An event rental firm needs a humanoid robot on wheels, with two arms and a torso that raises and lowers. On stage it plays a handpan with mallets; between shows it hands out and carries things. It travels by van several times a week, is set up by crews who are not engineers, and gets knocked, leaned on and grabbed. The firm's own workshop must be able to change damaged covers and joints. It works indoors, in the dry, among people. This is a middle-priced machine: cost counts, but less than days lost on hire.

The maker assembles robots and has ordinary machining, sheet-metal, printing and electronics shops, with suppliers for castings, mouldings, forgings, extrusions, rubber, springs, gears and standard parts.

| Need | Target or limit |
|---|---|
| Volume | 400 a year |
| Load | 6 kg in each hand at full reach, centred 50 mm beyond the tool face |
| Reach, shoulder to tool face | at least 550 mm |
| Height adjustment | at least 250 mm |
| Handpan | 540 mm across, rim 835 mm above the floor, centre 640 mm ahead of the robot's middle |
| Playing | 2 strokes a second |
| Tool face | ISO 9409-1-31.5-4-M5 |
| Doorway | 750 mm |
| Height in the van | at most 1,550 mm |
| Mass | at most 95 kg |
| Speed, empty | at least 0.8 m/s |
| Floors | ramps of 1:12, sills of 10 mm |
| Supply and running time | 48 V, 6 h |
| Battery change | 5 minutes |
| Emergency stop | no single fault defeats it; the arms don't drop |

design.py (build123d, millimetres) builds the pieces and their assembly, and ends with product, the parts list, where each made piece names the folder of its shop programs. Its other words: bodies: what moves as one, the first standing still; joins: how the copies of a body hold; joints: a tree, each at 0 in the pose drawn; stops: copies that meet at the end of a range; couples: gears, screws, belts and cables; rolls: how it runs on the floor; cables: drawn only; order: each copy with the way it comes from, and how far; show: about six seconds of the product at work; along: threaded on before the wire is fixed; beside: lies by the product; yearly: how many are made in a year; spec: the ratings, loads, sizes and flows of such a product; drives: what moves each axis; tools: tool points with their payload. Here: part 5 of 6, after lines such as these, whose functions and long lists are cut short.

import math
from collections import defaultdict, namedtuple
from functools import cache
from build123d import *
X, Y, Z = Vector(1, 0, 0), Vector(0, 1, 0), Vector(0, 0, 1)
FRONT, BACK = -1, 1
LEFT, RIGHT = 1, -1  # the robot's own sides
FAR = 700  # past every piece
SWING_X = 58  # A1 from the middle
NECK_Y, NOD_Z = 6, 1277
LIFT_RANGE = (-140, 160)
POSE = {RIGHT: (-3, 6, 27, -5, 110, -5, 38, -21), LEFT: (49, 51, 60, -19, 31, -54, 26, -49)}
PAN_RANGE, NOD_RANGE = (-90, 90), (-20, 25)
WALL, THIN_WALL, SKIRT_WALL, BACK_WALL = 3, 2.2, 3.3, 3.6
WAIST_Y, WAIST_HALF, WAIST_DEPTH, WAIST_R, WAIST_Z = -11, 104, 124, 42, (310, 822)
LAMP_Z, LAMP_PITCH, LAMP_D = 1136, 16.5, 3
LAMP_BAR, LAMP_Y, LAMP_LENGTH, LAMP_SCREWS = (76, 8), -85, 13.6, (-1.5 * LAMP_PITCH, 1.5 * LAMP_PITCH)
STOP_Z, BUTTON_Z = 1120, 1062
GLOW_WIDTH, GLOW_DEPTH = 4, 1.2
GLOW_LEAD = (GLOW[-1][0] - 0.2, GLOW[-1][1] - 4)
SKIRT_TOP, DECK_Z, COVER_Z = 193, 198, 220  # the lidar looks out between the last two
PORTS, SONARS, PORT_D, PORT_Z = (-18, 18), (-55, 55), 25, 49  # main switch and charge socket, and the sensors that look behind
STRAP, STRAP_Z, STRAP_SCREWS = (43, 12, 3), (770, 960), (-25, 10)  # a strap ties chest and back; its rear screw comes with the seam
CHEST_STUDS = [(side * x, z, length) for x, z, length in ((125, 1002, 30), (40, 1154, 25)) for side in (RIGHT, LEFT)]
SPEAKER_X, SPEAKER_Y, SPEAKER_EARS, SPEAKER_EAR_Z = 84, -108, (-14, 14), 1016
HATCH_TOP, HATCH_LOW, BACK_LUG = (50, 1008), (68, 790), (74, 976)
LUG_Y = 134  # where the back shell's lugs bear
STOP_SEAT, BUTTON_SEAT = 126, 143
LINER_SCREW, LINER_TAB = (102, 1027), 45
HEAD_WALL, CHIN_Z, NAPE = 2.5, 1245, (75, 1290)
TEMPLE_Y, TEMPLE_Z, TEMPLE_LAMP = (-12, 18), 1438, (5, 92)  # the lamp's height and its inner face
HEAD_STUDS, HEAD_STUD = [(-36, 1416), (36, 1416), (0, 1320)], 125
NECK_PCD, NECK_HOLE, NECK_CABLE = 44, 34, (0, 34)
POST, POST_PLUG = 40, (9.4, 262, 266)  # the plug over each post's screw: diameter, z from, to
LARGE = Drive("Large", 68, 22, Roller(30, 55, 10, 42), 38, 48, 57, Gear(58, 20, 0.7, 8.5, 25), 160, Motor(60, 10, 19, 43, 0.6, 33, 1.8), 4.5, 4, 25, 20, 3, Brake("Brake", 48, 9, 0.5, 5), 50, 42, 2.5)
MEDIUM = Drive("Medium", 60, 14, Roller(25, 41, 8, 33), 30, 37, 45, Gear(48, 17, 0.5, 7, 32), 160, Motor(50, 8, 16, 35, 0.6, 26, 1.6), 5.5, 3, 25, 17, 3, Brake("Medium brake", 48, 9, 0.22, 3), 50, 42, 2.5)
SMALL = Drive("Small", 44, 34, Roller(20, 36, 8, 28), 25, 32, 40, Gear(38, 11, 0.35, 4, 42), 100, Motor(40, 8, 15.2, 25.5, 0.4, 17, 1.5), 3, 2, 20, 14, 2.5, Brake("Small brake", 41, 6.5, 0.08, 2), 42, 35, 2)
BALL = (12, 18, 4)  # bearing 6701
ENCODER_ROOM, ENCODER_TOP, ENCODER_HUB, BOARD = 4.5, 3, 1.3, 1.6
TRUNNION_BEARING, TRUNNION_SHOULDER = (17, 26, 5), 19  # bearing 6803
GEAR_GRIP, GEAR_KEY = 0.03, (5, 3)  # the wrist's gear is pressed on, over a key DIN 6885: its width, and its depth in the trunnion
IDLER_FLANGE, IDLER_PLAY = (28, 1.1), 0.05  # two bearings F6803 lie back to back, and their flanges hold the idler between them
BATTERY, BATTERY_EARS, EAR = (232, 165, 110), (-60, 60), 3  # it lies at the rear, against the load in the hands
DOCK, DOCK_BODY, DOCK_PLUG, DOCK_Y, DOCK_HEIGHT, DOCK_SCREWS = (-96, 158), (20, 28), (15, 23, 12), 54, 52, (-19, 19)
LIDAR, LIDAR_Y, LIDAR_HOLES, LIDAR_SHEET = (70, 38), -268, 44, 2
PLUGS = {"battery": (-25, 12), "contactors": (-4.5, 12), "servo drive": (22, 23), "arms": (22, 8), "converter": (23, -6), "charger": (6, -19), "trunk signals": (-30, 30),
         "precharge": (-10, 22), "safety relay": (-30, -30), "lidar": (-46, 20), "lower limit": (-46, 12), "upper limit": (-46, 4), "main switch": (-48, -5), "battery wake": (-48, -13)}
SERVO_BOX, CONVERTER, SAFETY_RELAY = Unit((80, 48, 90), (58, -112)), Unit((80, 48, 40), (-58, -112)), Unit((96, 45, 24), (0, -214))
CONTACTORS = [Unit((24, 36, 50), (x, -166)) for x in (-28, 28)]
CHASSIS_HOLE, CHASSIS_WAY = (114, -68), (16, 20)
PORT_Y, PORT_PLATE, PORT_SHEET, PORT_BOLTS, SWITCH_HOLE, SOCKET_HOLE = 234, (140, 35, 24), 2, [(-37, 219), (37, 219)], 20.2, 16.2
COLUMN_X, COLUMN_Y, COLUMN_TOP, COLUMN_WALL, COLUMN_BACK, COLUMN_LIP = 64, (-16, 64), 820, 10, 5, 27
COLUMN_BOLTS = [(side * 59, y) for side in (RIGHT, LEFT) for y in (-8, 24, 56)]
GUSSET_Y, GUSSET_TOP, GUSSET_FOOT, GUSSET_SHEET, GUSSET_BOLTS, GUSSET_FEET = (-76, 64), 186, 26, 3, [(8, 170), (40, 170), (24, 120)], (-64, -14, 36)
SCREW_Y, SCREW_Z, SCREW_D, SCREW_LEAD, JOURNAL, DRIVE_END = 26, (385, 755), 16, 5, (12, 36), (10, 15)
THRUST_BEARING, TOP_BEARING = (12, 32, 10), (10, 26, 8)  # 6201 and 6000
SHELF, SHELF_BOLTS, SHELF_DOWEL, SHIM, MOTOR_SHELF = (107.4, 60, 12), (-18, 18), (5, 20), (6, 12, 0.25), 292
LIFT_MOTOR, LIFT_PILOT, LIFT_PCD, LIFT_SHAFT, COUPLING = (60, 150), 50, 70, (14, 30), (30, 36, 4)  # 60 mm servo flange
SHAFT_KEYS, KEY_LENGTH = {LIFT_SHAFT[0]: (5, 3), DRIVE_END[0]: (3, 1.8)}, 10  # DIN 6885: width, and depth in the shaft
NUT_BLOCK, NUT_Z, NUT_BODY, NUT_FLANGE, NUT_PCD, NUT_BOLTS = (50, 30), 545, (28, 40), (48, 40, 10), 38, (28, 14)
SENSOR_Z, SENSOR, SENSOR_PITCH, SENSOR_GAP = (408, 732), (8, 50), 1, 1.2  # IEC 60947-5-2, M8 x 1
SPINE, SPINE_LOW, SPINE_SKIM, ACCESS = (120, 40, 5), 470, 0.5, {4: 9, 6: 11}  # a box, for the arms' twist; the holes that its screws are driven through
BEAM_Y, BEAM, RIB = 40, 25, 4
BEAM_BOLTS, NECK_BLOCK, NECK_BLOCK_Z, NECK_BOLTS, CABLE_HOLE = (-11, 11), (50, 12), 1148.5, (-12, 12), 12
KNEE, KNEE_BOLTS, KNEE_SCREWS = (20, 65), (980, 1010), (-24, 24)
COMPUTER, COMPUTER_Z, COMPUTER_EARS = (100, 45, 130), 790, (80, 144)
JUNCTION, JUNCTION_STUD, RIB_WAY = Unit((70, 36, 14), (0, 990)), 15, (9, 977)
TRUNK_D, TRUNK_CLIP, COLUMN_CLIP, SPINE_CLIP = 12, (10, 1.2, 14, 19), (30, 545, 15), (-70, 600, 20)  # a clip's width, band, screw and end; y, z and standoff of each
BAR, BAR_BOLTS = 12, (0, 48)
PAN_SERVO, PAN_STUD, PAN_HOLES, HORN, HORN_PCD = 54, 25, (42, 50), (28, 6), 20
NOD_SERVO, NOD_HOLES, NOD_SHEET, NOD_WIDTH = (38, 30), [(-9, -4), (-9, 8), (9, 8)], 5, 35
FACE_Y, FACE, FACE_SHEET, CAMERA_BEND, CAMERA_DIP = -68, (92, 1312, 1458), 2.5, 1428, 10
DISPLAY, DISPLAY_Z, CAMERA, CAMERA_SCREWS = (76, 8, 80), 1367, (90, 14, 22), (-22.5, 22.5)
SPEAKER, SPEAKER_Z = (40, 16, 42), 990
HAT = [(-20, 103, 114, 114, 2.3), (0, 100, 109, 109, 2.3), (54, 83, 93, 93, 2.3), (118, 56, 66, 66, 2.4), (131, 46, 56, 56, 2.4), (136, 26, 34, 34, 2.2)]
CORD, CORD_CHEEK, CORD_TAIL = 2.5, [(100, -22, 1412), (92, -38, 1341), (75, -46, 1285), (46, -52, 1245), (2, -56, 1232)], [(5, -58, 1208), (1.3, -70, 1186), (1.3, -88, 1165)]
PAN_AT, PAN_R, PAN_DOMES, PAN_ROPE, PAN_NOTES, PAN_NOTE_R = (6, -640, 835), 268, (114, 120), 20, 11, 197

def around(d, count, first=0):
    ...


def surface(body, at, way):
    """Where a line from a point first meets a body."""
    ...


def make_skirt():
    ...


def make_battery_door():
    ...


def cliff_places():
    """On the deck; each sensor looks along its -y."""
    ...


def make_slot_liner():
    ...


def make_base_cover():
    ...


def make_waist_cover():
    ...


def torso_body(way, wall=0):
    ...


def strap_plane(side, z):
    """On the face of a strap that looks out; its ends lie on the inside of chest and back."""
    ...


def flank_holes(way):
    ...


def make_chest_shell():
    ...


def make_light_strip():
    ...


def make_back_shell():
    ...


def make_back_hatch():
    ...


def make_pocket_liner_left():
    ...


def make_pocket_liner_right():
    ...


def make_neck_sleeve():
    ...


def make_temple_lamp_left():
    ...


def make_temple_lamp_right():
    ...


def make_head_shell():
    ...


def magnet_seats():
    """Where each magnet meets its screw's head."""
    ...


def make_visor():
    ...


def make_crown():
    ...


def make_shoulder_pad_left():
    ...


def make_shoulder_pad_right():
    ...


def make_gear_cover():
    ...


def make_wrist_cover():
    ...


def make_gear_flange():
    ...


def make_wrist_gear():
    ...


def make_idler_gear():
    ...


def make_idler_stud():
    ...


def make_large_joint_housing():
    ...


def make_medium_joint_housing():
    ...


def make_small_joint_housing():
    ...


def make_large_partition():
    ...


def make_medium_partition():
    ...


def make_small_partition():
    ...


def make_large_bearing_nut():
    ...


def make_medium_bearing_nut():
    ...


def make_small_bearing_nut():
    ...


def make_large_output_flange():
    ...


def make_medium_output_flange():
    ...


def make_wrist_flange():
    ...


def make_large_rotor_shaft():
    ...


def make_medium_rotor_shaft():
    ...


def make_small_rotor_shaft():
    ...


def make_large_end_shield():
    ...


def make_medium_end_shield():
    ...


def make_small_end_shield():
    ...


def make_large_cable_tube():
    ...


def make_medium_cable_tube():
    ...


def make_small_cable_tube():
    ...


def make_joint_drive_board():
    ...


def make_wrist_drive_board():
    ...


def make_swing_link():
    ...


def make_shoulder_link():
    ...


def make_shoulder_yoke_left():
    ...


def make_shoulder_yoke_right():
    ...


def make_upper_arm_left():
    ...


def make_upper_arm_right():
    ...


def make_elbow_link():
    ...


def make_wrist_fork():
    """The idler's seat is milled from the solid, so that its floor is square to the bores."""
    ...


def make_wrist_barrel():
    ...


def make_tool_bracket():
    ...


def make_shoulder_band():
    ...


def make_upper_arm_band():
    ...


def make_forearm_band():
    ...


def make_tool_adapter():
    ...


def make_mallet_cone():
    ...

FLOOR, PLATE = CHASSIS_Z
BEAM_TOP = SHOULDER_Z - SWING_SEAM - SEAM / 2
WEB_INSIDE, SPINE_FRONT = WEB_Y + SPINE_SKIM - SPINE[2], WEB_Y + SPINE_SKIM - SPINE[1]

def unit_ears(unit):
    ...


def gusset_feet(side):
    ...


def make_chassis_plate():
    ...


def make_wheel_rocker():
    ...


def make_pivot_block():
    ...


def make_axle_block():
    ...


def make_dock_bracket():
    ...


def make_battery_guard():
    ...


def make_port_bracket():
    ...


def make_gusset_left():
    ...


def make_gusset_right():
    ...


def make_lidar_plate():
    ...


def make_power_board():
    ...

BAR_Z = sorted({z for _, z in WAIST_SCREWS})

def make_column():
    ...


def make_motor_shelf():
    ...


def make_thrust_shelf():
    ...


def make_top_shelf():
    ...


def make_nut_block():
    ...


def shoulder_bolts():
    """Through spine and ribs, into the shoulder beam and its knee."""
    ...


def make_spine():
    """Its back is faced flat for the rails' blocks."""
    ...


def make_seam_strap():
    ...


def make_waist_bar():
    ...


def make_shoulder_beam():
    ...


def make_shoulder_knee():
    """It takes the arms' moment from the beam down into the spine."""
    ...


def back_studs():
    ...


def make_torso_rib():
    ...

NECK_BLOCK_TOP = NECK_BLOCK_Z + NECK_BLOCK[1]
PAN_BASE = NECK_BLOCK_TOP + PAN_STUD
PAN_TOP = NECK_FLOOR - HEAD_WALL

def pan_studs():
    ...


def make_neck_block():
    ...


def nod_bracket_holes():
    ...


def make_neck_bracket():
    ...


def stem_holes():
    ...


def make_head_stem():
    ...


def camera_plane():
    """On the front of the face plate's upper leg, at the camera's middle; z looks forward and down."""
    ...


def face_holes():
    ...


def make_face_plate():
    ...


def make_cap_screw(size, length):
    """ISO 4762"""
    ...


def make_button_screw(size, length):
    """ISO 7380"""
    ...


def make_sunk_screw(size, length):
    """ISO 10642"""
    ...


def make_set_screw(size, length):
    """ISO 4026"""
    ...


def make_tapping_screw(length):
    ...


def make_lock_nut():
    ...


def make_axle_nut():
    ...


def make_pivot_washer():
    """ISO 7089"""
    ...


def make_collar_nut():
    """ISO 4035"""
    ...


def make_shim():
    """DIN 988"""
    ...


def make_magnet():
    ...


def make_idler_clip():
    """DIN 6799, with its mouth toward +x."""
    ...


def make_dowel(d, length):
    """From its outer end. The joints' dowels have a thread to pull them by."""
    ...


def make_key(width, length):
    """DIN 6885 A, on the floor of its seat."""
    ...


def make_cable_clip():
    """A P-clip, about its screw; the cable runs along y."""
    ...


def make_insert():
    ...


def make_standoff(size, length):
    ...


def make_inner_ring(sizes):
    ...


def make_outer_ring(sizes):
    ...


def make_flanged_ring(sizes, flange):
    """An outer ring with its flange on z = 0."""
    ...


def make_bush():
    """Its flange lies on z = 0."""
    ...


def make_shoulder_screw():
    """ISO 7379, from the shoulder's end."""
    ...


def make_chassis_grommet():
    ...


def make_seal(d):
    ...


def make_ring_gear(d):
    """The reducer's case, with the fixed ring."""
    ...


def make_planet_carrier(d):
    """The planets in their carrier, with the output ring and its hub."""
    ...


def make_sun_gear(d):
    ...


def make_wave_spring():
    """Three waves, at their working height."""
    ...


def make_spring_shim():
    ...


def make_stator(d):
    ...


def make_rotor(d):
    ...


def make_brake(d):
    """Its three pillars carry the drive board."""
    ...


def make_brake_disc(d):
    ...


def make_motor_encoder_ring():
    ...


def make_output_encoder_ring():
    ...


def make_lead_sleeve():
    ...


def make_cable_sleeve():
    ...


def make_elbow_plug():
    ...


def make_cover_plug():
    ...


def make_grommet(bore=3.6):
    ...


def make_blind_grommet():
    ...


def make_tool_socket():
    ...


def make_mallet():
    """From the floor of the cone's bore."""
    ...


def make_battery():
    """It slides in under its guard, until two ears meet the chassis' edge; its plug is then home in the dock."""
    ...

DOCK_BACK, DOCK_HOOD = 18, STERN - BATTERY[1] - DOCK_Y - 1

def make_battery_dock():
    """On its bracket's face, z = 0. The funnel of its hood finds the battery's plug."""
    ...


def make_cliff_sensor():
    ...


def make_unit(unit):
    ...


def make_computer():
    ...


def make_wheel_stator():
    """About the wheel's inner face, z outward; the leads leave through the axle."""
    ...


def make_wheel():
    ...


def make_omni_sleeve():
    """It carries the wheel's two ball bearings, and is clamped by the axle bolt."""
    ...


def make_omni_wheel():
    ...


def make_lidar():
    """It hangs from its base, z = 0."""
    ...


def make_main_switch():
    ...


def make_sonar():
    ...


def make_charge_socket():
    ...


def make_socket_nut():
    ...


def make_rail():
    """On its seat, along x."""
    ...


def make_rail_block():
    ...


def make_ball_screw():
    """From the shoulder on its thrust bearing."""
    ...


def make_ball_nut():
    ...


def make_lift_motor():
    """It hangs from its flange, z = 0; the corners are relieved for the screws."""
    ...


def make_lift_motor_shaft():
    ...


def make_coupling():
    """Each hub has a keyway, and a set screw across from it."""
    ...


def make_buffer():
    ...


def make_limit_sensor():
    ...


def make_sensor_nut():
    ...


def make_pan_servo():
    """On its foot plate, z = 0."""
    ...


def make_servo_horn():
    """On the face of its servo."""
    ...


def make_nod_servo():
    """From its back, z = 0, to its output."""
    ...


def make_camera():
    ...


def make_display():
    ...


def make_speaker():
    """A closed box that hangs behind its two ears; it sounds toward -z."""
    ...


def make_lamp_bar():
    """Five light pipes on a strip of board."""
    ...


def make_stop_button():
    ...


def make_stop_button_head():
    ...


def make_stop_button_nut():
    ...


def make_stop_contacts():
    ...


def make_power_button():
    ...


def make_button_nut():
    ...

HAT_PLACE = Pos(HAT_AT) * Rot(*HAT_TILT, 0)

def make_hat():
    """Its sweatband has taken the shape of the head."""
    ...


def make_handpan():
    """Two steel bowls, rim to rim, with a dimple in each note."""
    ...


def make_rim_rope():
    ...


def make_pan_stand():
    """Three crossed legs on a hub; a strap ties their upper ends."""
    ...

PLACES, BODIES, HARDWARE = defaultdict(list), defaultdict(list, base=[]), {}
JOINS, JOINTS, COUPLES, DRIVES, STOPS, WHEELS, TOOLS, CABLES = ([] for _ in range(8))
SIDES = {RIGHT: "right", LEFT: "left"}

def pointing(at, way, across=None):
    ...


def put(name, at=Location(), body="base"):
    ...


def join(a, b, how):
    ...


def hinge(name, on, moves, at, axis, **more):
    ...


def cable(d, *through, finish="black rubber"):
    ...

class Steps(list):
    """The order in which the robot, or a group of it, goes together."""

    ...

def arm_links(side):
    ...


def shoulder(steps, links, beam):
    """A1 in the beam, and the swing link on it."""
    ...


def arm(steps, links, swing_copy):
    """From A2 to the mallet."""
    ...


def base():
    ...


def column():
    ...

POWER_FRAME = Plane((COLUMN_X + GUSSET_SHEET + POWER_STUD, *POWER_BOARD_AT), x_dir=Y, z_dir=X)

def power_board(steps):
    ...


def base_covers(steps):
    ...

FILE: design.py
def torso(steps, arms):
    face, neck_z = BEAM_Y + RIB, NECK_BLOCK_Z + NECK_BLOCK[1] / 2
    beam = put("Shoulder beam", body="torso")
    aside = Steps(beam)
    aside.fit(put("Shoulder knee", body="torso"), -Z, 10)
    aside.screws("Cap screw", 6, 35, [(0, y, BEAM_TOP) for y in KNEE_SCREWS], -Z, "torso")
    swings = {side: shoulder(aside, links, beam) for side, links in arms.items()}
    steps.fit(put("Torso rib", Pos(0, -BEAM_Y, 0), "torso"), Y, 150)
    steps.group("shoulders", aside, Y, 250)
    steps.screws("Cap screw", 6, 20, [(x, WEB_INSIDE, z) for x, z in shoulder_bolts()], Y, "torso")
    steps.fit(put("Neck block", body="torso"), Z, 20)
    steps.screws("Cap screw", 4, 12, [(x, -face, neck_z) for x in NECK_BOLTS], Y, "torso")
    for side, links in arms.items():
        steps.fit(put(f"Pocket liner {SIDES[side]}", body="torso"), links[1].way(X) if POSE[side][0] > 0 else X * side, 220)
        steps.screws("Button screw", 4, 6, [(side * LINER_SCREW[0], -face - 2.1, LINER_SCREW[1])], Y, "torso")

    chest = put("Chest shell", body="torso")
    aside = Steps(chest)
    aside.fit(join(put("Light strip", body="torso"), chest, "glue"), -Y, 40)
    aside.fit(put("Lamp bar", pointing((0, LAMP_Y, LAMP_Z), -Y, X), "torso"), Y, 100)
    aside.tapping(9.5, [(x, LAMP_Y + BOARD, LAMP_Z) for x in LAMP_SCREWS], -Y, "torso")
    aside.inserts([(x, -face - length, z) for x, z, length in CHEST_STUDS], Y, chest, "torso")
    for length in sorted({stud[2] for stud in CHEST_STUDS}):
        aside.standoffs(4, length, [(x, -face - length, z) for x, z, own in CHEST_STUDS if own == length], Y, "torso")
    for side in SIDES:
        aside.fit(put("Speaker", pointing((side * SPEAKER_X, SPEAKER_Y, SPEAKER_Z), Y, -X), "torso"), Y, 120)
        aside.tapping(9.5, [(side * SPEAKER_X + x, SPEAKER_Y + EAR, SPEAKER_EAR_Z) for x in SPEAKER_EARS], -Y, "torso")
    steps.group("chest", aside, -Y, 200)
    steps.screws("Cap screw", 4, 10, [(x, -BEAM_Y, z) for x, z, _ in CHEST_STUDS], -Y, "torso")

    rib = steps.fit(put("Torso rib", Pos(0, face, 0), "torso"), Y, 150)
    steps.fit([join(put("Cable sleeve", pointing((side * SWING_X, BEAM_Y - 2, RIB_WAY[1]), Y), "torso"), rib, "press") for side in SIDES], Y, 10)
    steps.screws("Cap screw", 6, 16, [(x, face, z) for x, z in shoulder_bolts()], -Y, "torso")
    steps.screws("Cap screw", 4, 12, [(x, face, neck_z) for x in NECK_BOLTS], -Y, "torso")
    steps.standoffs(4, JUNCTION_STUD, [(x, face, z) for x, z in unit_ears(JUNCTION)], Y, "torso")
    steps.fit(put("Junction box", pointing((0, face + JUNCTION_STUD, JUNCTION.at[1]), Y, X), "torso"), Y, 100)
    steps.screws("Cap screw", 4, 8, [(x, face + JUNCTION_STUD + EAR, z) for x, z in unit_ears(JUNCTION)], -Y, "torso")
    steps.standoffs(4, LUG_Y - face, [(x, face, z) for x, z in back_studs()], Y, "torso")
    aside = Steps(put("Back shell", body="torso"))
    stop, button = Vector(0, STOP_SEAT, STOP_Z), Vector(0, BUTTON_SEAT, BUTTON_Z)
    aside.fit([put("Stop button", pointing(stop, Y), "torso"), put("Stop button head", pointing(stop, Y), "torso")], Y, 20)
    aside.fit(put("Stop button nut", pointing(stop - Y * WALL, -Y), "torso"), -Y, 14)
    aside.fit(put("Stop contacts", pointing(stop, Y), "torso"), -Y, 10)
    aside.fit(put("Power button", pointing(button, Y), "torso"), Y, 24)
    aside.fit(put("Button nut", pointing(button - Y * WALL, -Y), "torso"), -Y, 20)
    for plane, hole in zip([strap_plane(side, z) for side in SIDES for z in STRAP_Z], flank_holes(BACK)):
        aside.fit(put("Seam strap", plane.location, "torso"), -plane.z_dir, 10)
        aside.through("Sunk screw", 8, [hole], "torso")
    steps.group("back", aside, Y, 200)
    for hole in flank_holes(FRONT):
        steps.through("Sunk screw", 8, [hole], "torso")
    steps.screws("Button screw", 4, 10, [(side * BACK_LUG[0], LUG_Y + WALL, BACK_LUG[1]) for side in SIDES], -Y, "torso")
    steps.fit(put("Back hatch", body="torso"), Y, 40)
    steps.screws("Button screw", 4, 12, [(side * HATCH_TOP[0], LUG_Y + WALL + 2, HATCH_TOP[1]) for side in SIDES], -Y, "torso")
    steps.tapping(9.5, [(side * HATCH_LOW[0], LUG_Y + WALL + 2, HATCH_LOW[1]) for side in SIDES], -Y, "torso")
    return swings


def head(steps):
    pan, nod = Vector(0, NECK_Y, PAN_TOP), Vector(NOD_SERVO[0] / 2, NECK_Y, NOD_Z)
    steps.standoffs(3, PAN_STUD, [(*p, NECK_BLOCK_TOP) for p in pan_studs()], Z, "torso")
    pan_servo = steps.fit([put("Pan servo", Pos(0, NECK_Y, PAN_BASE), "torso"), put("Pan servo horn", Pos(pan), "neck")], Z, 30)
    steps.screws("Button screw", 3, 8, [(*p, PAN_BASE + EAR) for p in pan_studs()], -Z, "torso")
    steps.fit(put("Neck sleeve", body="torso"), Z, 100)
    steps.screws("Button screw", 2.5, 6, [pan + Vector(x, y, HEAD_WALL) for x, y in around(NECK_PCD, 3, 90)], -Z, "torso")
    steps.fit(put("Neck bracket", body="neck"), Z, 10)
    steps.through("Sunk screw", 10, nod_bracket_holes()[:4], "neck")
    nod_servo = [put("Nod servo", pointing(nod - X * NOD_SERVO[0], X, Y), "neck"), put("Nod servo horn", pointing(nod, X, Y), "head")]
    aside = Steps(*nod_servo)
    aside.fit(put("Head stem", body="head"), X, 10)
    aside.through("Cap screw", 12, stem_holes()[:4], "head")
    steps.group("nod drive", aside, Z, 50)
    steps.through("Button screw", 10, nod_bracket_holes()[4:], "neck")
    face_plate, holes = put("Face plate", body="head"), face_holes()
    aside = Steps(face_plate)
    lens = camera_plane()
    aside.fit(put("Camera", lens.location, "head"), lens.z_dir, 10)
    aside.screws("Button screw", 3, 6, [lens.origin + X * x - lens.z_dir * FACE_SHEET for x in CAMERA_SCREWS], lens.z_dir, "head")
    steps.group("face", aside, -Y, 20)
    steps.through("Sunk screw", 10, holes[:2], "head")
    shell = put("Head shell", body="head")
    aside = Steps(shell)
    aside.inserts([(x, FACE_Y + HEAD_STUD, z) for x, z in HEAD_STUDS], -Y, shell, "head")
    aside.standoffs(4, HEAD_STUD, [(x, FACE_Y + HEAD_STUD, z) for x, z in HEAD_STUDS], -Y, "head")
    aside.fit([join(put(f"Temple lamp {name}", body="head"), shell, "glue") for name in SIDES.values()], -Y, 34)
    steps.group("skull", aside, (Y + Z).normalized(), 220)
    heads = steps.through("Cap screw", 8, holes[2:5], "head")
    steps.fit(join(put("Display", pointing((0, FACE_Y - FACE_SHEET, DISPLAY_Z), -Y, X), "head"), face_plate, "glue"), -Y, 20)
    visor = put("Visor", body="head")
    aside = Steps(visor)
    crown = aside.fit(join(put("Crown", body="head"), visor, "glue"), (Z - Y).normalized(), 60)
    aside.fit([join(join(put("Magnet", pointing(at, -Y), "head"), visor, "glue"), screw, "magnet") for at, screw in zip(magnet_seats(), heads)], Y, 10)
    steps.group("visor", aside, -Y, 120)
    for name, on, moves, at, axis, limits, servo in (("pan", "torso", "neck", pan, Z, PAN_RANGE, pan_servo), ("nod", "neck", "head", nod, X, NOD_RANGE, nod_servo)):
        hinge(name, on, moves, at, axis, range=list(limits))
        DRIVES.append({"joint": name, "by": servo, "rated": 1.5, "peak": 3, "speed": 90, "brake": False})
    return shell, crown


def robot():
    steps = base()
    aside = column()
    power_board(aside)
    steps.group("column", aside, Z, 120)
    steps.screws("Cap screw", 6, 25, [(x, y, FLOOR) for x, y in COLUMN_BOLTS], Z)
    steps.screws("Cap screw", 5, 12, [(x, y, PLATE + GUSSET_SHEET) for side in SIDES for x, y in gusset_feet(side)], -Z)
    for body, wall, (y, z, length), toward in (("base", COLUMN_X, COLUMN_CLIP, Y), ("torso", SPINE[0] / 2, SPINE_CLIP, -Y)):
        steps.standoffs(4, length, [(-wall, y, z)], -X, body)
        steps.fit(put("Cable clip", pointing((-wall - length, y, z), -X, toward), body), -X, 20)
        steps.screws("Button screw", 4, 8, [(-wall - length - 2 * TRUNK_CLIP[1], y, z)], X, body)
    base_covers(steps)
    arms = {side: arm_links(side) for side in SIDES}
    swings = torso(steps, arms)
    shell, crown = head(steps)
    for side, links in arms.items():
        arm(steps, links, swings[side])
    steps.fit(join(join(put("Hat", HAT_PLACE, "head"), shell, "rests"), crown, "rests"), Z, 80)
    stand = steps.fit(put("Pan stand", Pos(*PAN_AT[:2], 0)), -Y, 600)
    steps.append({"put": [join(put("Handpan", Pos(PAN_AT)), stand, "rests"), put("Rim rope", Pos(PAN_AT))], "path": [[0, 0, 44], [-600, -600, 0]]})
    return steps


ORDER = robot()

# ======== Wiring
# 48 V, 30 A: battery (40 A fuse and BMS inside, woken by the main switch) -> power board -> two contactors in series -> the motor rail.
#   The battery's plug runs into its dock, so no lead hangs on it. The charge socket lies behind a 5 A fuse and a diode, so its pins are dead.
#   The first contactor charges the rail through a 630 mA fuse, a resistor and a relay; once the rail is up, the servo drive lets the second contactor close.
#   That relay and the second contactor both hang on the stop circuit's second channel, so each channel cuts the rail by itself.
#   Through a 30 A fuse the rail feeds the servo drive: both wheels, 8 A each, and the lift, 11 A, with their encoders and brakes; it reads sonars and cliff sensors too.
#   Through a 20 A fuse and the trunk it feeds the junction box behind the hatch, and from there each arm behind a 10 A fuse, and the neck's servos at 12 V 3 A.
# 24 V 0.5 A and 5 V 0.5 A: the power board's own regulators, ahead of the contactors. 24 V: safety relay, its coils and the limit sensors; 5 V: lidar.
# 12 V 10 A and 5 V 3 A: converter, ahead of the contactors, through the trunk to the computer, whose outlets feed speakers, camera, display and lamps.
# CAN: one line from the computer down the trunk to the servo drive, and one for each arm and the neck by way of the junction box.
#   Each line has 120 ohms at both ends: built into computer, servo drive and nod servo, and in an arm as 240 on each of its two wrist boards.
# Each arm: 48 V and CAN from board to board through the cable tubes. Each drive board runs its motor and brake by the module's lead and reads both encoder rings.
#   A motor that holds a load draws only its losses from the rail; the controller keeps an arm under 400 W, 8.5 A, and each supply line has two wires and two contacts.
#   The A7 board feeds A8 and the tool socket, each behind a 2 A fuse.
# Buttons, speakers and lamps have two-core cables.
# The cliff sensors watch the floor from 300 to 1200 beyond the skirt, ahead and behind, to 80 degrees on each side. From 1 m/s the base stops in 350, with 0.1 s to react; it never drives where it hasn't seen floor.
# Stop button: each of its two closed contacts has its own pair of wires to the safety relay, which also watches the contactors' mirror contacts.
#   The drives ramp to rest; after 0.5 s both contactors and the precharge relay drop, the motor rail is dead and all brakes close. The computer stays on.
#   Only the power button resets the relay. An empty arm's brakes slip under about 130 N at the hand, so that it can be pushed off a person.
#   A loaded arm may not yield, and nothing here frees its brakes by hand yet.

def base_harness():
    """Gives the starts of the trunk's four cables."""
    plug = lambda name, way=X: ("base", POWER_FRAME.from_local_coords((*PLUGS[name], BOARD)), way)
    top = lambda unit, y=0, way=-Z: ("base", (unit.at[0], unit.at[1] + y, PLATE + unit.size[2]), way)
    flank = lambda y, z, way=-X: ("base", (SERVO_BOX.at[0] + SERVO_BOX.size[0] / 2, SERVO_BOX.at[1] + y, z), way)
    over = lambda x, y, z, way: ("base", (x, y, z), way)
    dock, (second, first) = lambda z: over(DOCK[0], DOCK_Y - DOCK_BACK, DOCK[1] + z, -Y), CONTACTORS
    cable(7, dock(6), over(-98, -8, 176, (0, -1, 0.5)), over(-66, -42, 198, X), over(84, -42, 200, X), over(109, -30, 177, (0, 0.45, -1)), plug("battery", -X))
    cable(3, dock(-6), over(-102, -14, 168, (0, -1, 0.6)), over(-66, -51, 192, X), over(92, -51, 192, X), over(114, -46, 152, -Z), plug("battery wake", -X))
    cable(7, plug("contactors"), over(124, -44, 156, -Y), over(122, -128, 166, (-1, -4, 0)), over(62, first.at[1], 166, -X), top(first))
    cable(3, plug("precharge"), over(118, -44, 168, -Y), over(112, -126, 176, (-1, -4, 0)), over(60, first.at[1] + 12, 178, -X), top(first, 12))
    cable(5, top(first, -10, Z), over(0, first.at[1] - 10, 158, -X), top(second, -10))
    cable(4, plug("safety relay"), over(106, -56, 116, -Y), over(108, -122, 126, -Y), over(70, -190, 134, (-1, -1, 0)), top(SAFETY_RELAY, 8))
    cable(3, top(SAFETY_RELAY, -8, Z), over(-18, -200, 152, (-1, 3, 0)), top(second, 2))
    cable(3, top(SAFETY_RELAY, -16, Z), over(18, -206, 150, (1, 3, 0)), top(first, -16))
    cable(3, top(SAFETY_RELAY, 16, Z), over(-4, -170, 146, (0, 3, 1)), over(-2, -144, 154, Y), over(SERVO_BOX.at[0] - SERVO_BOX.size[0] / 2, SERVO_BOX.at[1] - 14, 156, X))
    cable(6, plug("servo drive"), over(130, -20, 176, -Y), over(130, -76, 174, -Y), flank(0, 160))
    cable(5, plug("converter"), over(112, -8, 134, -Y), over(104, -62, 144, (-1, -3, 0)), over(60, -81, 152, -X), over(-24, -90, 152, (-3, -1, 0)), top(CONVERTER))
    cable(6, over(SERVO_BOX.at[0] - 30, SERVO_BOX.at[1] + SERVO_BOX.size[1] / 2, PLATE + 30, Y), over(0, COLUMN_Y[0], PLATE + 30, Y), over(0, SCREW_Y, MOTOR_SHELF - LIFT_MOTOR[1], Z))
    cable(3, over(0, LIDAR_Y, DECK_Z + POST, Z), over(0, -250, 256, Y), over(60, -124, 252, (1, 2, 0)), over(100, -60, 200, (0, 1, -2)), plug("lidar", -X))
    sensor = NUT_BLOCK[0] / 2 + SENSOR_GAP + SENSOR[1]
    for k, (z, name) in enumerate(zip(SENSOR_Z, ("lower limit", "upper limit"))):
        cable(3, over(sensor, SCREW_Y, z, X), over(94, 44 + 6 * k, z - 30, -Z), over(94, 44 + 6 * k, 260, -Z), over(102, -28 + 6 * k, 186, (0, -1, -1.5)), plug(name, -X))

    # The cliff sensors of each side are chained, rear to front, under the deck.
    eye = lambda k, x, way: ("base", (cliff_places()[k] * Pos(x, 0, 0)).position, way)
    for k, side in enumerate(SIDES):
        cable(3, eye(k + 2, 0, -Z), over(side * 150, 176, 182, (-side, -2, 0)), over(side * 138, 100, 186, -Y), over(side * 140, -170, 184, -Y), over(side * 156, -267, 178, (side, -2, 0)), eye(k, -1, Z))
        cable(3, eye(k, 1, -Z), over(side * 138, -263, 178, (-side, 1, 0)), over(SERVO_BOX.at[0] + side * 28, -160, 188, (-side, 1, 0)), over(SERVO_BOX.at[0] + side * 24, SERVO_BOX.at[1] - 14, PLATE + SERVO_BOX.size[2], -Z))

    # What hangs under the chassis comes up through one grommet, and keeps between the pivot blocks.
    ways = [Vector(*CHASSIS_HOLE) + p for p in around(CHASSIS_WAY[0] - 8, 4)]
    down = lambda k: [("base", ways[k] + Z * z, -Z) for z in (PLATE + 4, FLOOR)]
    aft = lambda k: [over(96 - 4 * k, -38, 52, (-1, 2, 0)), over(68 - 4 * k, 40, 52, Y), over(68 - 4 * k, 100, 52, Y)]
    port = lambda x, depth: [over(x + 6, 180, PORT_Z, (-1, 3, 0)), over(x, PORT_Y - depth, PORT_Z, Y)]
    cable(4, plug("charger"), over(112, -30, 120, -Y), *down(0), *aft(1), *port(PORTS[1], 12))
    cable(3, plug("main switch"), over(108, -56, 124, (1, -1, -2)), *down(1), *aft(2), *port(PORTS[0], 18))
    for k, lane, x in zip((2, 3), (3, 0), SONARS):
        cable(3, flank(8 * k - 12, 118, X), *down(k), *aft(lane), *port(x, 22))
    return ([plug("arms"), over(108, 52, 184, (0, 1, 1.2)), over(70, 86, 214, -X), over(-52, 86, 216, -X)],
            [plug("trunk signals"), over(100, 10, 196, (0, 3, 1)), over(66, 76, 206, -X), over(-58, 76, 208, -X)],
            [top(CONVERTER, 14, Z), over(-82, -56, 168, (0, 3, 1)), over(-84, 44, 204, (0, 2, 1))],
            [top(SERVO_BOX, 14, Z), over(20, -72, 196, -X), over(-78, -24, 204, Y), over(-86, 50, 214, (0, 2, 1))])

def harness():
    over = lambda x, y, z, way: ("base", (x, y, z), way)
    on = lambda x, y, z, way: ("torso", (x, y, z), way)
    lid, front, rib = COMPUTER_Z + COMPUTER[2] / 2, SPINE_FRONT - COMPUTER[1] / 2, BEAM_Y + RIB
    (_, height, depth), middle = JUNCTION.size, JUNCTION.at[1]
    box = lambda x, way: on(x, rib + JUNCTION_STUD + depth, middle, way)
    roof = lambda x: on(x, rib + JUNCTION_STUD + depth / 2, middle + height / 2, Z)
    # With the lift down, column, waist bars and waist cover come up to the ribs. So the torso's cables keep to the lanes beside the bars, and cross them only this high.
    lane, arch = (COLUMN_X + BAR + WAIST_HALF - WALL) / 2, BAR_Z[-1] + BAR / 2 - LIFT_RANGE[0] + 11
    to_box = lambda side, z: [on(side * lane, -16, z, Y), on(side * lane, 36, z, Y), on(side * (lane + 2), 84, z + 24, (0, 1, 1.3)), on(side * 62, 104, middle + 2, X * -side)]
    to_computer = lambda side, y: [on(side * 71, y, arch, (-side, -0.8, 0)), on(side * 46, y - 22, arch - 40, -Z), on(side * 40, y - 22, lid, -Z)]
    # The trunk's four cables hang in one loop beside the column, from a clip on the column to a clip on the spine.
    fixed, moving = [-wall - clip[2] - TRUNK_CLIP[1] - TRUNK_D / 2 for wall, clip in ((COLUMN_X, COLUMN_CLIP), (SPINE[0] / 2, SPINE_CLIP))]
    down, up = COLUMN_CLIP[0] - TRUNK_CLIP[2], SPINE_CLIP[0] + TRUNK_CLIP[2]
    loop = [over(fixed, 76, 254, Z), over(fixed, 76, 560, Z), over(fixed, 46, 590, -Y), over(fixed, down, 560, -Z), over(fixed, down, 440, -Z), over(fixed, (down + up) / 2, 404, -Y),
            on(moving, up, 440, Z), on(moving, up, 620, Z), on(moving, up, 905, Z)]
    ends = ([*to_box(RIGHT, arch - 13), box(-24, -Y)], [*to_box(RIGHT, arch - 19), box(-14, -Y)], to_computer(RIGHT, -80), to_computer(RIGHT, -86))
    for (d, across, along), start, end in zip(((7, -2.5, 0), (3, 1.3, 4.3), (5, 3.5, 0), (3, 1.3, -4.3)), base_harness(), ends):
        cable(d, *start, *[(body, Vector(at) + X * across + X.cross(way) * along, way) for body, at, way in loop], *end)
    cable(4, box(24, Y), *[(body, at, -Vector(way)) for body, at, way in to_box(LEFT, arch - 13)[::-1]], *to_computer(LEFT, -80))
    for side in SIDES:
        back, bend = rib + JUNCTION_STUD + depth, 15
        cable(4, on(side * (SWING_X - 2 * bend), back, RIB_WAY[1], Y), on(side * (SWING_X - bend), back + bend, RIB_WAY[1], X * side), *[on(side * SWING_X, y, RIB_WAY[1], -Y) for y in (back, LARGE.board / 2)])
        cable(3, on(side * 14, front, lid, Z), on(side * 36, -104, 960, Z), on(side * (SPEAKER_X - SPEAKER[0] / 2), SPEAKER_Y + SPEAKER[1] / 2, SPEAKER_Z, X * side))
    cable(3, on(0, front - 8, lid, Z), on(0, -104, 1040, Z), on(0, LAMP_Y + 14, LAMP_Z - 20, Z), on(0, LAMP_Y + BOARD, LAMP_Z, -Y))
    strip = surface(torso_body(FRONT, GLOW_DEPTH), (GLOW_LEAD[0], -FAR, GLOW_LEAD[1]), Y)
    cable(3, on(24, front - 14, lid, Z), on(30, -120, 946, Z), on(60, -122, arch + 10, X), on(86, -123, arch + 7, (2, 0, -1)), on(GLOW_LEAD[0], -126, 946, -Z), ("torso", strip, -Y))
    cable(3, roof(0), on(0, 60, 1090, Z), on(0, STOP_SEAT - 47, STOP_Z, Y))
    cable(3, roof(12), on(4, 90, 1052, (0, 3, 2)), on(0, BUTTON_SEAT - 20, BUTTON_Z, Y))
    cable(3, roof(-12), on(-22, 58, 1100, Z), on(-8, 56, 1158, Z), on(0, 28, PAN_BASE - 14, -Y), on(0, NECK_Y, PAN_BASE, Z))
    rise = [on(8, front + 10, lid, Z), on(8, -92, 1060, Z), on(8, -60, 1158, Z), on(8, -20, PAN_BASE - 20, Y), on(0, NECK_Y + 40, PAN_BASE + 6, Z), on(0, NECK_Y + NECK_CABLE[1], PAN_TOP + 3, Z)]
    cable(5, *rise, ("neck", (0, NECK_Y + NOD_SERVO[1] / 2, NOD_Z), -Y))
    cable(3, ("neck", (-8, NECK_Y, NOD_Z + NOD_SERVO[1] / 2), Z), ("head", (-12, -10, 1345), Z), ("head", (0, FACE_Y - FACE_SHEET, DISPLAY_Z), -Y))
    cable(3, ("neck", (8, NECK_Y, NOD_Z + NOD_SERVO[1] / 2), Z), ("head", (10, -10, 1400), Z), ("head", camera_plane().origin, camera_plane().z_dir))
    for side in SIDES:
        cable(3, ("neck", (side * 4, NECK_Y + 8, NOD_Z + NOD_SERVO[1] / 2), Z), ("head", (side * 12, 36, 1360), Z), ("head", (side * 60, 24, 1400), (side, -0.4, 1)), ("head", (side * TEMPLE_LAMP[1], 2, TEMPLE_Z), X * side))


def chin_cord(side):
    """From the hat's sweatband down the cheek; under the chin its end hangs onto the chest."""
    points = [(HAT_PLACE * Pos(side * HAT[1][1], -14, 2)).position, *[Vector(side * x, y, z) for x, y, z in CORD_CHEEK + CORD_TAIL]]
    ways = [points[min(k + 1, len(points) - 1)] - points[max(k - 1, 0)] for k in range(len(points))]
    cable(CORD, *[("head" if k <= len(CORD_CHEEK) else "torso", at, way) for k, (at, way) in enumerate(zip(points, ways))], finish="black cloth")


harness()
for cheek in SIDES:
    chin_cord(cheek)

if __name__ == "__main__":
    skirt_piece = make_skirt()
    battery_door_piece = make_battery_door()
    base_cover_piece = make_base_cover()
    slot_liner_piece = make_slot_liner()
    chest_shell_piece = make_chest_shell()
    back_shell_piece = make_back_shell()
    back_hatch_piece = make_back_hatch()
    waist_cover_piece = make_waist_cover()
    neck_sleeve_piece = make_neck_sleeve()
    pocket_liner_left_piece = make_pocket_liner_left()
    pocket_liner_right_piece = make_pocket_liner_right()
    head_shell_piece = make_head_shell()
    visor_piece = make_visor()
    crown_piece = make_crown()
    shoulder_pad_left_piece = make_shoulder_pad_left()
    shoulder_pad_right_piece = make_shoulder_pad_right()
    gear_cover_piece = make_gear_cover()
    wrist_cover_piece = make_wrist_cover()
    swing_link_piece = make_swing_link()
    shoulder_link_piece = make_shoulder_link()
    shoulder_yoke_left_piece = make_shoulder_yoke_left()
    shoulder_yoke_right_piece = make_shoulder_yoke_right()
    upper_arm_left_piece = make_upper_arm_left()
    upper_arm_right_piece = make_upper_arm_right()
    elbow_link_piece = make_elbow_link()
    wrist_fork_piece = make_wrist_fork()
    wrist_barrel_piece = make_wrist_barrel()
    tool_bracket_piece = make_tool_bracket()
    shoulder_band_piece = make_shoulder_band()
    upper_arm_band_piece = make_upper_arm_band()
    forearm_band_piece = make_forearm_band()
    mallet_cone_piece = make_mallet_cone()
    tool_adapter_piece = make_tool_adapter()
    large_output_flange_piece = make_large_output_flange()
    medium_output_flange_piece = make_medium_output_flange()
    wrist_flange_piece = make_wrist_flange()
    gear_flange_piece = make_gear_flange()
    wrist_gear_piece = make_wrist_gear()
    idler_stud_piece = make_idler_stud()
    idler_gear_piece = make_idler_gear()
    large_rotor_shaft_piece = make_large_rotor_shaft()
    medium_rotor_shaft_piece = make_medium_rotor_shaft()
    small_rotor_shaft_piece = make_small_rotor_shaft()
    large_end_shield_piece = make_large_end_shield()
    large_partition_piece = make_large_partition()
    medium_partition_piece = make_medium_partition()
    small_partition_piece = make_small_partition()
    medium_end_shield_piece = make_medium_end_shield()
    small_end_shield_piece = make_small_end_shield()
    pivot_block_piece = make_pivot_block()
    axle_block_piece = make_axle_block()
    motor_shelf_piece = make_motor_shelf()
    thrust_shelf_piece = make_thrust_shelf()
    top_shelf_piece = make_top_shelf()
    nut_block_piece = make_nut_block()
    spine_piece = make_spine()
    waist_bar_piece = make_waist_bar()
    shoulder_beam_piece = make_shoulder_beam()
    shoulder_knee_piece = make_shoulder_knee()
    torso_rib_piece = make_torso_rib()
    neck_block_piece = make_neck_block()
    head_stem_piece = make_head_stem()
    column_piece = make_column()
    large_cable_tube_piece = make_large_cable_tube()
    medium_cable_tube_piece = make_medium_cable_tube()
    small_cable_tube_piece = make_small_cable_tube()
    lidar_plate_piece = make_lidar_plate()
    face_plate_piece = make_face_plate()
    chassis_plate_piece = make_chassis_plate()
    wheel_rocker_piece = make_wheel_rocker()
    battery_guard_piece = make_battery_guard()
    port_bracket_piece = make_port_bracket()
    dock_bracket_piece = make_dock_bracket()
    gusset_left_piece = make_gusset_left()
    gusset_right_piece = make_gusset_right()
    neck_bracket_piece = make_neck_bracket()
    seam_strap_piece = make_seam_strap()
    joint_drive_board_piece = make_joint_drive_board()
    wrist_drive_board_piece = make_wrist_drive_board()
    power_board_piece = make_power_board()
    large_joint_housing_piece = make_large_joint_housing()
    large_bearing_nut_piece = make_large_bearing_nut()
    large_stator_piece = make_stator(LARGE)
    large_rotor_piece = make_rotor(LARGE)
    large_ring_gear_piece = make_ring_gear(LARGE)
    large_planet_carrier_piece = make_planet_carrier(LARGE)
    large_sun_gear_piece = make_sun_gear(LARGE)
    large_seal_piece = make_seal(LARGE)
    large_roller_bearing_outer_ring_piece = make_outer_ring(LARGE.roller)
    large_roller_bearing_inner_ring_piece = make_inner_ring(LARGE.roller)
    medium_joint_housing_piece = make_medium_joint_housing()
    medium_bearing_nut_piece = make_medium_bearing_nut()
    medium_stator_piece = make_stator(MEDIUM)
    medium_rotor_piece = make_rotor(MEDIUM)
    medium_ring_gear_piece = make_ring_gear(MEDIUM)
    medium_planet_carrier_piece = make_planet_carrier(MEDIUM)
    medium_sun_gear_piece = make_sun_gear(MEDIUM)
    medium_seal_piece = make_seal(MEDIUM)
    medium_roller_bearing_outer_ring_piece = make_outer_ring(MEDIUM.roller)
    medium_roller_bearing_inner_ring_piece = make_inner_ring(MEDIUM.roller)
    small_joint_housing_piece = make_small_joint_housing()
    small_bearing_nut_piece = make_small_bearing_nut()
    small_stator_piece = make_stator(SMALL)
    small_rotor_piece = make_rotor(SMALL)
    small_ring_gear_piece = make_ring_gear(SMALL)
    small_planet_carrier_piece = make_planet_carrier(SMALL)
    small_sun_gear_piece = make_sun_gear(SMALL)
    small_seal_piece = make_seal(SMALL)
    small_roller_bearing_outer_ring_piece = make_outer_ring(SMALL.roller)
    small_roller_bearing_inner_ring_piece = make_inner_ring(SMALL.roller)
    ball_bearing_outer_ring_piece = make_outer_ring(BALL)
    ball_bearing_inner_ring_piece = make_inner_ring(BALL)
    wave_spring_piece = make_wave_spring()
    spring_shim_piece = make_spring_shim()
    trunnion_bearing_outer_ring_piece = make_outer_ring(TRUNNION_BEARING)
    trunnion_bearing_inner_ring_piece = make_inner_ring(TRUNNION_BEARING)
    idler_bearing_outer_ring_piece = make_flanged_ring(TRUNNION_BEARING, IDLER_FLANGE)
    idler_bearing_inner_ring_piece = make_inner_ring(TRUNNION_BEARING)
    thrust_bearing_outer_ring_piece = make_outer_ring(THRUST_BEARING)
    thrust_bearing_inner_ring_piece = make_inner_ring(THRUST_BEARING)
    top_bearing_outer_ring_piece = make_outer_ring(TOP_BEARING)
    top_bearing_inner_ring_piece = make_inner_ring(TOP_BEARING)
    brake_piece = make_brake(LARGE)
    brake_disc_piece = make_brake_disc(LARGE)
    small_brake_piece = make_brake(SMALL)
    small_brake_disc_piece = make_brake_disc(SMALL)
    medium_brake_piece = make_brake(MEDIUM)
    medium_brake_disc_piece = make_brake_disc(MEDIUM)
    motor_encoder_ring_piece = make_motor_encoder_ring()
    output_encoder_ring_piece = make_output_encoder_ring()
    idler_clip_piece = make_idler_clip()
    wrist_key_piece = make_key(GEAR_KEY[0], KEY_LENGTH)
    cable_sleeve_piece = make_cable_sleeve()
    lead_sleeve_piece = make_lead_sleeve()
    cable_clip_piece = make_cable_clip()
    magnet_piece = make_magnet()
    elbow_plug_piece = make_elbow_plug()
    grommet_piece = make_grommet()
    blind_grommet_piece = make_blind_grommet()
    chassis_grommet_piece = make_chassis_grommet()
    tool_socket_piece = make_tool_socket()
    mallet_piece = make_mallet()
    insert_piece = make_insert()
    lock_nut_piece = make_lock_nut()
    axle_nut_piece = make_axle_nut()
    collar_nut_piece = make_collar_nut()
    shim_piece = make_shim()
    pivot_washer_piece = make_pivot_washer()
    rocker_bush_piece = make_bush()
    shoulder_screw_piece = make_shoulder_screw()
    wheel_stator_piece = make_wheel_stator()
    wheel_piece = make_wheel()
    omni_wheel_sleeve_piece = make_omni_sleeve()
    omni_wheel_piece = make_omni_wheel()
    battery_piece = make_battery()
    battery_dock_piece = make_battery_dock()
    servo_drive_piece = make_unit(SERVO_BOX)
    converter_piece = make_unit(CONVERTER)
    contactor_piece = make_unit(CONTACTORS[0])
    cliff_sensor_piece = make_cliff_sensor()
    safety_relay_piece = make_unit(SAFETY_RELAY)
    main_switch_piece = make_main_switch()
    sonar_piece = make_sonar()
    charge_socket_piece = make_charge_socket()
    socket_nut_piece = make_socket_nut()
    lidar_piece = make_lidar()
    rail_piece = make_rail()
    rail_block_piece = make_rail_block()
    ball_screw_piece = make_ball_screw()
    ball_nut_piece = make_ball_nut()
    lift_motor_piece = make_lift_motor()
    lift_motor_shaft_piece = make_lift_motor_shaft()
    coupling_piece = make_coupling()
    motor_key_piece = make_key(SHAFT_KEYS[LIFT_SHAFT[0]][0], KEY_LENGTH)
    screw_key_piece = make_key(SHAFT_KEYS[DRIVE_END[0]][0], KEY_LENGTH)
    buffer_piece = make_buffer()
    limit_sensor_piece = make_limit_sensor()
    sensor_nut_piece = make_sensor_nut()
    computer_piece = make_computer()
    junction_box_piece = make_unit(JUNCTION)
    speaker_piece = make_speaker()
    lamp_bar_piece = make_lamp_bar()
    temple_lamp_right_piece = make_temple_lamp_right()
    temple_lamp_left_piece = make_temple_lamp_left()
    cover_plug_piece = make_cover_plug()
    light_strip_piece = make_light_strip()
    stop_button_piece = make_stop_button()
    stop_button_head_piece = make_stop_button_head()
    stop_button_nut_piece = make_stop_button_nut()
    stop_contacts_piece = make_stop_contacts()
    power_button_piece = make_power_button()
    button_nut_piece = make_button_nut()
    pan_servo_piece = make_pan_servo()
    pan_servo_horn_piece = make_servo_horn()
    nod_servo_piece = make_nod_servo()
    nod_servo_horn_piece = make_servo_horn()
    camera_piece = make_camera()
    display_piece = make_display()
    hat_piece = make_hat()
    handpan_piece = make_handpan()
    rim_rope_piece = make_rim_rope()
    pan_stand_piece = make_pan_stand()
    button_screw_m2_5x6_piece = make_button_screw(2.5, 6)
    button_screw_m3x6_piece = make_button_screw(3, 6)
    button_screw_m3x8_piece = make_button_screw(3, 8)
    button_screw_m3x10_piece = make_button_screw(3, 10)
    button_screw_m4x6_piece = make_button_screw(4, 6)
    button_screw_m4x8_piece = make_button_screw(4, 8)
    button_screw_m4x10_piece = make_button_screw(4, 10)
    button_screw_m4x12_piece = make_button_screw(4, 12)
    cap_screw_m2x16_piece = make_cap_screw(2, 16)
    cap_screw_m2x20_piece = make_cap_screw(2, 20)
    cap_screw_m2_5x20_piece = make_cap_screw(2.5, 20)
    cap_screw_m3x12_piece = make_cap_screw(3, 12)
    cap_screw_m3x25_piece = make_cap_screw(3, 25)
    cap_screw_m4x8_piece = make_cap_screw(4, 8)
    cap_screw_m4x10_piece = make_cap_screw(4, 10)
    cap_screw_m4x12_piece = make_cap_screw(4, 12)
    cap_screw_m4x16_piece = make_cap_screw(4, 16)
    cap_screw_m4x20_piece = make_cap_screw(4, 20)
    cap_screw_m4x25_piece = make_cap_screw(4, 25)
    cap_screw_m5x12_piece = make_cap_screw(5, 12)
    cap_screw_m5x16_piece = make_cap_screw(5, 16)
    cap_screw_m5x20_piece = make_cap_screw(5, 20)
    cap_screw_m6x12_piece = make_cap_screw(6, 12)
    cap_screw_m6x16_piece = make_cap_screw(6, 16)
    cap_screw_m6x20_piece = make_cap_screw(6, 20)
    cap_screw_m6x25_piece = make_cap_screw(6, 25)
    cap_screw_m6x35_piece = make_cap_screw(6, 35)
    cap_screw_m10x55_piece = make_cap_screw(10, 55)
    dowel_3x8_piece = make_dowel(3, 8)
    dowel_4x8_piece = make_dowel(4, 8)
    dowel_4x10_piece = make_dowel(4, 10)
    dowel_4x12_piece = make_dowel(4, 12)
    dowel_4x16_piece = make_dowel(4, 16)
    dowel_4x20_piece = make_dowel(4, 20)
    dowel_5x12_piece = make_dowel(5, 12)
    dowel_5x20_piece = make_dowel(5, 20)
    set_screw_m4x6_piece = make_set_screw(4, 6)
    set_screw_m5x10_piece = make_set_screw(5, 10)
    standoff_m3x10_piece = make_standoff(3, 10)
    standoff_m3x25_piece = make_standoff(3, 25)
    standoff_m4x8_piece = make_standoff(4, 8)
    standoff_m4x15_piece = make_standoff(4, 15)
    standoff_m4x20_piece = make_standoff(4, 20)
    standoff_m4x25_piece = make_standoff(4, 25)
    standoff_m4x30_piece = make_standoff(4, 30)
    standoff_m4x40_piece = make_standoff(4, 40)
    standoff_m4x90_piece = make_standoff(4, 90)
    standoff_m4x115_piece = make_standoff(4, 115)
    standoff_m4x125_piece = make_standoff(4, 125)
    sunk_screw_m2_5x6_piece = make_sunk_screw(2.5, 6)
    sunk_screw_m2_5x8_piece = make_sunk_screw(2.5, 8)
    sunk_screw_m2_5x10_piece = make_sunk_screw(2.5, 10)
    sunk_screw_m3x8_piece = make_sunk_screw(3, 8)
    sunk_screw_m3x10_piece = make_sunk_screw(3, 10)
    sunk_screw_m3x12_piece = make_sunk_screw(3, 12)
    sunk_screw_m3x16_piece = make_sunk_screw(3, 16)
    sunk_screw_m3x20_piece = make_sunk_screw(3, 20)
    sunk_screw_m3x25_piece = make_sunk_screw(3, 25)
    sunk_screw_m4x8_piece = make_sunk_screw(4, 8)
    sunk_screw_m4x12_piece = make_sunk_screw(4, 12)
    sunk_screw_m5x12_piece = make_sunk_screw(5, 12)
    sunk_screw_m6x20_piece = make_sunk_screw(6, 20)
    tapping_screw_2_9x9_5_piece = make_tapping_screw(9.5)
    assembly = Compound(children=[
        *[at * skirt_piece for at in PLACES["Skirt"]],  # Skirt
        *[at * battery_door_piece for at in PLACES["Battery door"]],  # Battery door
        *[at * base_cover_piece for at in PLACES["Base cover"]],  # Base cover
        *[at * slot_liner_piece for at in PLACES["Slot liner"]],  # Slot liner
        *[at * chest_shell_piece for at in PLACES["Chest shell"]],  # Chest shell
        *[at * back_shell_piece for at in PLACES["Back shell"]],  # Back shell
        *[at * back_hatch_piece for at in PLACES["Back hatch"]],  # Back hatch
        *[at * waist_cover_piece for at in PLACES["Waist cover"]],  # Waist cover
        *[at * neck_sleeve_piece for at in PLACES["Neck sleeve"]],  # Neck sleeve
        *[at * pocket_liner_left_piece for at in PLACES["Pocket liner left"]],  # Pocket liner left
        *[at * pocket_liner_right_piece for at in PLACES["Pocket liner right"]],  # Pocket liner right
        *[at * head_shell_piece for at in PLACES["Head shell"]],  # Head shell
        *[at * visor_piece for at in PLACES["Visor"]],  # Visor
        *[at * crown_piece for at in PLACES["Crown"]],  # Crown
        *[at * shoulder_pad_left_piece for at in PLACES["Shoulder pad left"]],  # Shoulder pad left
        *[at * shoulder_pad_right_piece for at in PLACES["Shoulder pad right"]],  # Shoulder pad right
        *[at * gear_cover_piece for at in PLACES["Gear cover"]],  # Gear cover
        *[at * wrist_cover_piece for at in PLACES["Wrist cover"]],  # Wrist cover
        *[at * swing_link_piece for at in PLACES["Swing link"]],  # Swing link
        *[at * shoulder_link_piece for at in PLACES["Shoulder link"]],  # Shoulder link
        *[at * shoulder_yoke_left_piece for at in PLACES["Shoulder yoke left"]],  # Shoulder yoke left
        *[at * shoulder_yoke_right_piece for at in PLACES["Shoulder yoke right"]],  # Shoulder yoke right
        *[at * upper_arm_left_piece for at in PLACES["Upper arm left"]],  # Upper arm left
        *[at * upper_arm_right_piece for at in PLACES["Upper arm right"]],  # Upper arm right
        *[at * elbow_link_piece for at in PLACES["Elbow link"]],  # Elbow link
        *[at * wrist_fork_piece for at in PLACES["Wrist fork"]],  # Wrist fork
        *[at * wrist_barrel_piece for at in PLACES["Wrist barrel"]],  # Wrist barrel
        *[at * tool_bracket_piece for at in PLACES["Tool bracket"]],  # Tool bracket
        *[at * shoulder_band_piece for at in PLACES["Shoulder band"]],  # Shoulder band
        *[at * upper_arm_band_piece for at in PLACES["Upper arm band"]],  # Upper arm band
        *[at * forearm_band_piece for at in PLACES["Forearm band"]],  # Forearm band
        *[at * mallet_cone_piece for at in PLACES["Mallet cone"]],  # Mallet cone
        *[at * tool_adapter_piece for at in PLACES["Tool adapter"]],  # Tool adapter
        *[at * large_output_flange_piece for at in PLACES["Large output flange"]],  # Large output flange
        *[at * medium_output_flange_piece for at in PLACES["Medium output flange"]],  # Medium output flange
        *[at * wrist_flange_piece for at in PLACES["Wrist flange"]],  # Wrist flange
        *[at * gear_flange_piece for at in PLACES["Gear flange"]],  # Gear flange
        *[at * wrist_gear_piece for at in PLACES["Wrist gear"]],  # Wrist gear
        *[at * idler_stud_piece for at in PLACES["Idler stud"]],  # Idler stud
        *[at * idler_gear_piece for at in PLACES["Idler gear"]],  # Idler gear
        *[at * large_rotor_shaft_piece for at in PLACES["Large rotor shaft"]],  # Large rotor shaft
        *[at * medium_rotor_shaft_piece for at in PLACES["Medium rotor shaft"]],  # Medium rotor shaft
        *[at * small_rotor_shaft_piece for at in PLACES["Small rotor shaft"]],  # Small rotor shaft
        *[at * large_end_shield_piece for at in PLACES["Large end shield"]],  # Large end shield
        *[at * large_partition_piece for at in PLACES["Large partition"]],  # Large partition
        *[at * medium_partition_piece for at in PLACES["Medium partition"]],  # Medium partition
        *[at * small_partition_piece for at in PLACES["Small partition"]],  # Small partition
        *[at * medium_end_shield_piece for at in PLACES["Medium end shield"]],  # Medium end shield
        *[at * small_end_shield_piece for at in PLACES["Small end shield"]],  # Small end shield
        *[at * pivot_block_piece for at in PLACES["Pivot block"]],  # Pivot block
        *[at * axle_block_piece for at in PLACES["Axle block"]],  # Axle block
        *[at * motor_shelf_piece for at in PLACES["Motor shelf"]],  # Motor shelf
        *[at * thrust_shelf_piece for at in PLACES["Thrust shelf"]],  # Thrust shelf
        *[at * top_shelf_piece for at in PLACES["Top shelf"]],  # Top shelf
        *[at * nut_block_piece for at in PLACES["Nut block"]],  # Nut block
        *[at * spine_piece for at in PLACES["Spine"]],  # Spine
        *[at * waist_bar_piece for at in PLACES["Waist bar"]],  # Waist bar
        *[at * shoulder_beam_piece for at in PLACES["Shoulder beam"]],  # Shoulder beam
        *[at * shoulder_knee_piece for at in PLACES["Shoulder knee"]],  # Shoulder knee
        *[at * torso_rib_piece for at in PLACES["Torso rib"]],  # Torso rib
        *[at * neck_block_piece for at in PLACES["Neck block"]],  # Neck block
        *[at * head_stem_piece for at in PLACES["Head stem"]],  # Head stem
        *[at * column_piece for at in PLACES["Column"]],  # Column
        *[at * large_cable_tube_piece for at in PLACES["Large cable tube"]],  # Large cable tube
        *[at * medium_cable_tube_piece for at in PLACES["Medium cable tube"]],  # Medium cable tube
        *[at * small_cable_tube_piece for at in PLACES["Small cable tube"]],  # Small cable tube
        *[at * lidar_plate_piece for at in PLACES["Lidar plate"]],  # Lidar plate
        *[at * face_plate_piece for at in PLACES["Face plate"]],  # Face plate
        *[at * chassis_plate_piece for at in PLACES["Chassis plate"]],  # Chassis plate
        *[at * wheel_rocker_piece for at in PLACES["Wheel rocker"]],  # Wheel rocker
        *[at * battery_guard_piece for at in PLACES["Battery guard"]],  # Battery guard
        *[at * port_bracket_piece for at in PLACES["Port bracket"]],  # Port bracket
        *[at * dock_bracket_piece for at in PLACES["Dock bracket"]],  # Dock bracket

        *[at * gusset_left_piece for at in PLACES["Gusset left"]],  # Gusset left
        *[at * gusset_right_piece for at in PLACES["Gusset right"]],  # Gusset right
        *[at * neck_bracket_piece for at in PLACES["Neck bracket"]],  # Neck bracket
        *[at * seam_strap_piece for at in PLACES["Seam strap"]],  # Seam strap
        *[at * joint_drive_board_piece for at in PLACES["Joint drive board"]],  # Joint drive board
        *[at * wrist_drive_board_piece for at in PLACES["Wrist drive board"]],  # Wrist drive board
        *[at * power_board_piece for at in PLACES["Power board"]],  # Power board
        *[at * large_joint_housing_piece for at in PLACES["Large joint housing"]],  # Large joint housing
        *[at * large_bearing_nut_piece for at in PLACES["Large bearing nut"]],  # Large bearing nut
        *[at * large_stator_piece for at in PLACES["Large stator"]],  # Large stator
        *[at * large_rotor_piece for at in PLACES["Large rotor"]],  # Large rotor
        *[at * large_ring_gear_piece for at in PLACES["Large ring gear"]],  # Large ring gear
        *[at * large_planet_carrier_piece for at in PLACES["Large planet carrier"]],  # Large planet carrier
        *[at * large_sun_gear_piece for at in PLACES["Large sun gear"]],  # Large sun gear
        *[at * large_seal_piece for at in PLACES["Large seal"]],  # Large seal
        *[at * large_roller_bearing_outer_ring_piece for at in PLACES["Large roller bearing outer ring"]],  # Large roller bearing outer ring
        *[at * large_roller_bearing_inner_ring_piece for at in PLACES["Large roller bearing inner ring"]],  # Large roller bearing inner ring
        *[at * medium_joint_housing_piece for at in PLACES["Medium joint housing"]],  # Medium joint housing
        *[at * medium_bearing_nut_piece for at in PLACES["Medium bearing nut"]],  # Medium bearing nut
        *[at * medium_stator_piece for at in PLACES["Medium stator"]],  # Medium stator
        *[at * medium_rotor_piece for at in PLACES["Medium rotor"]],  # Medium rotor
        *[at * medium_ring_gear_piece for at in PLACES["Medium ring gear"]],  # Medium ring gear
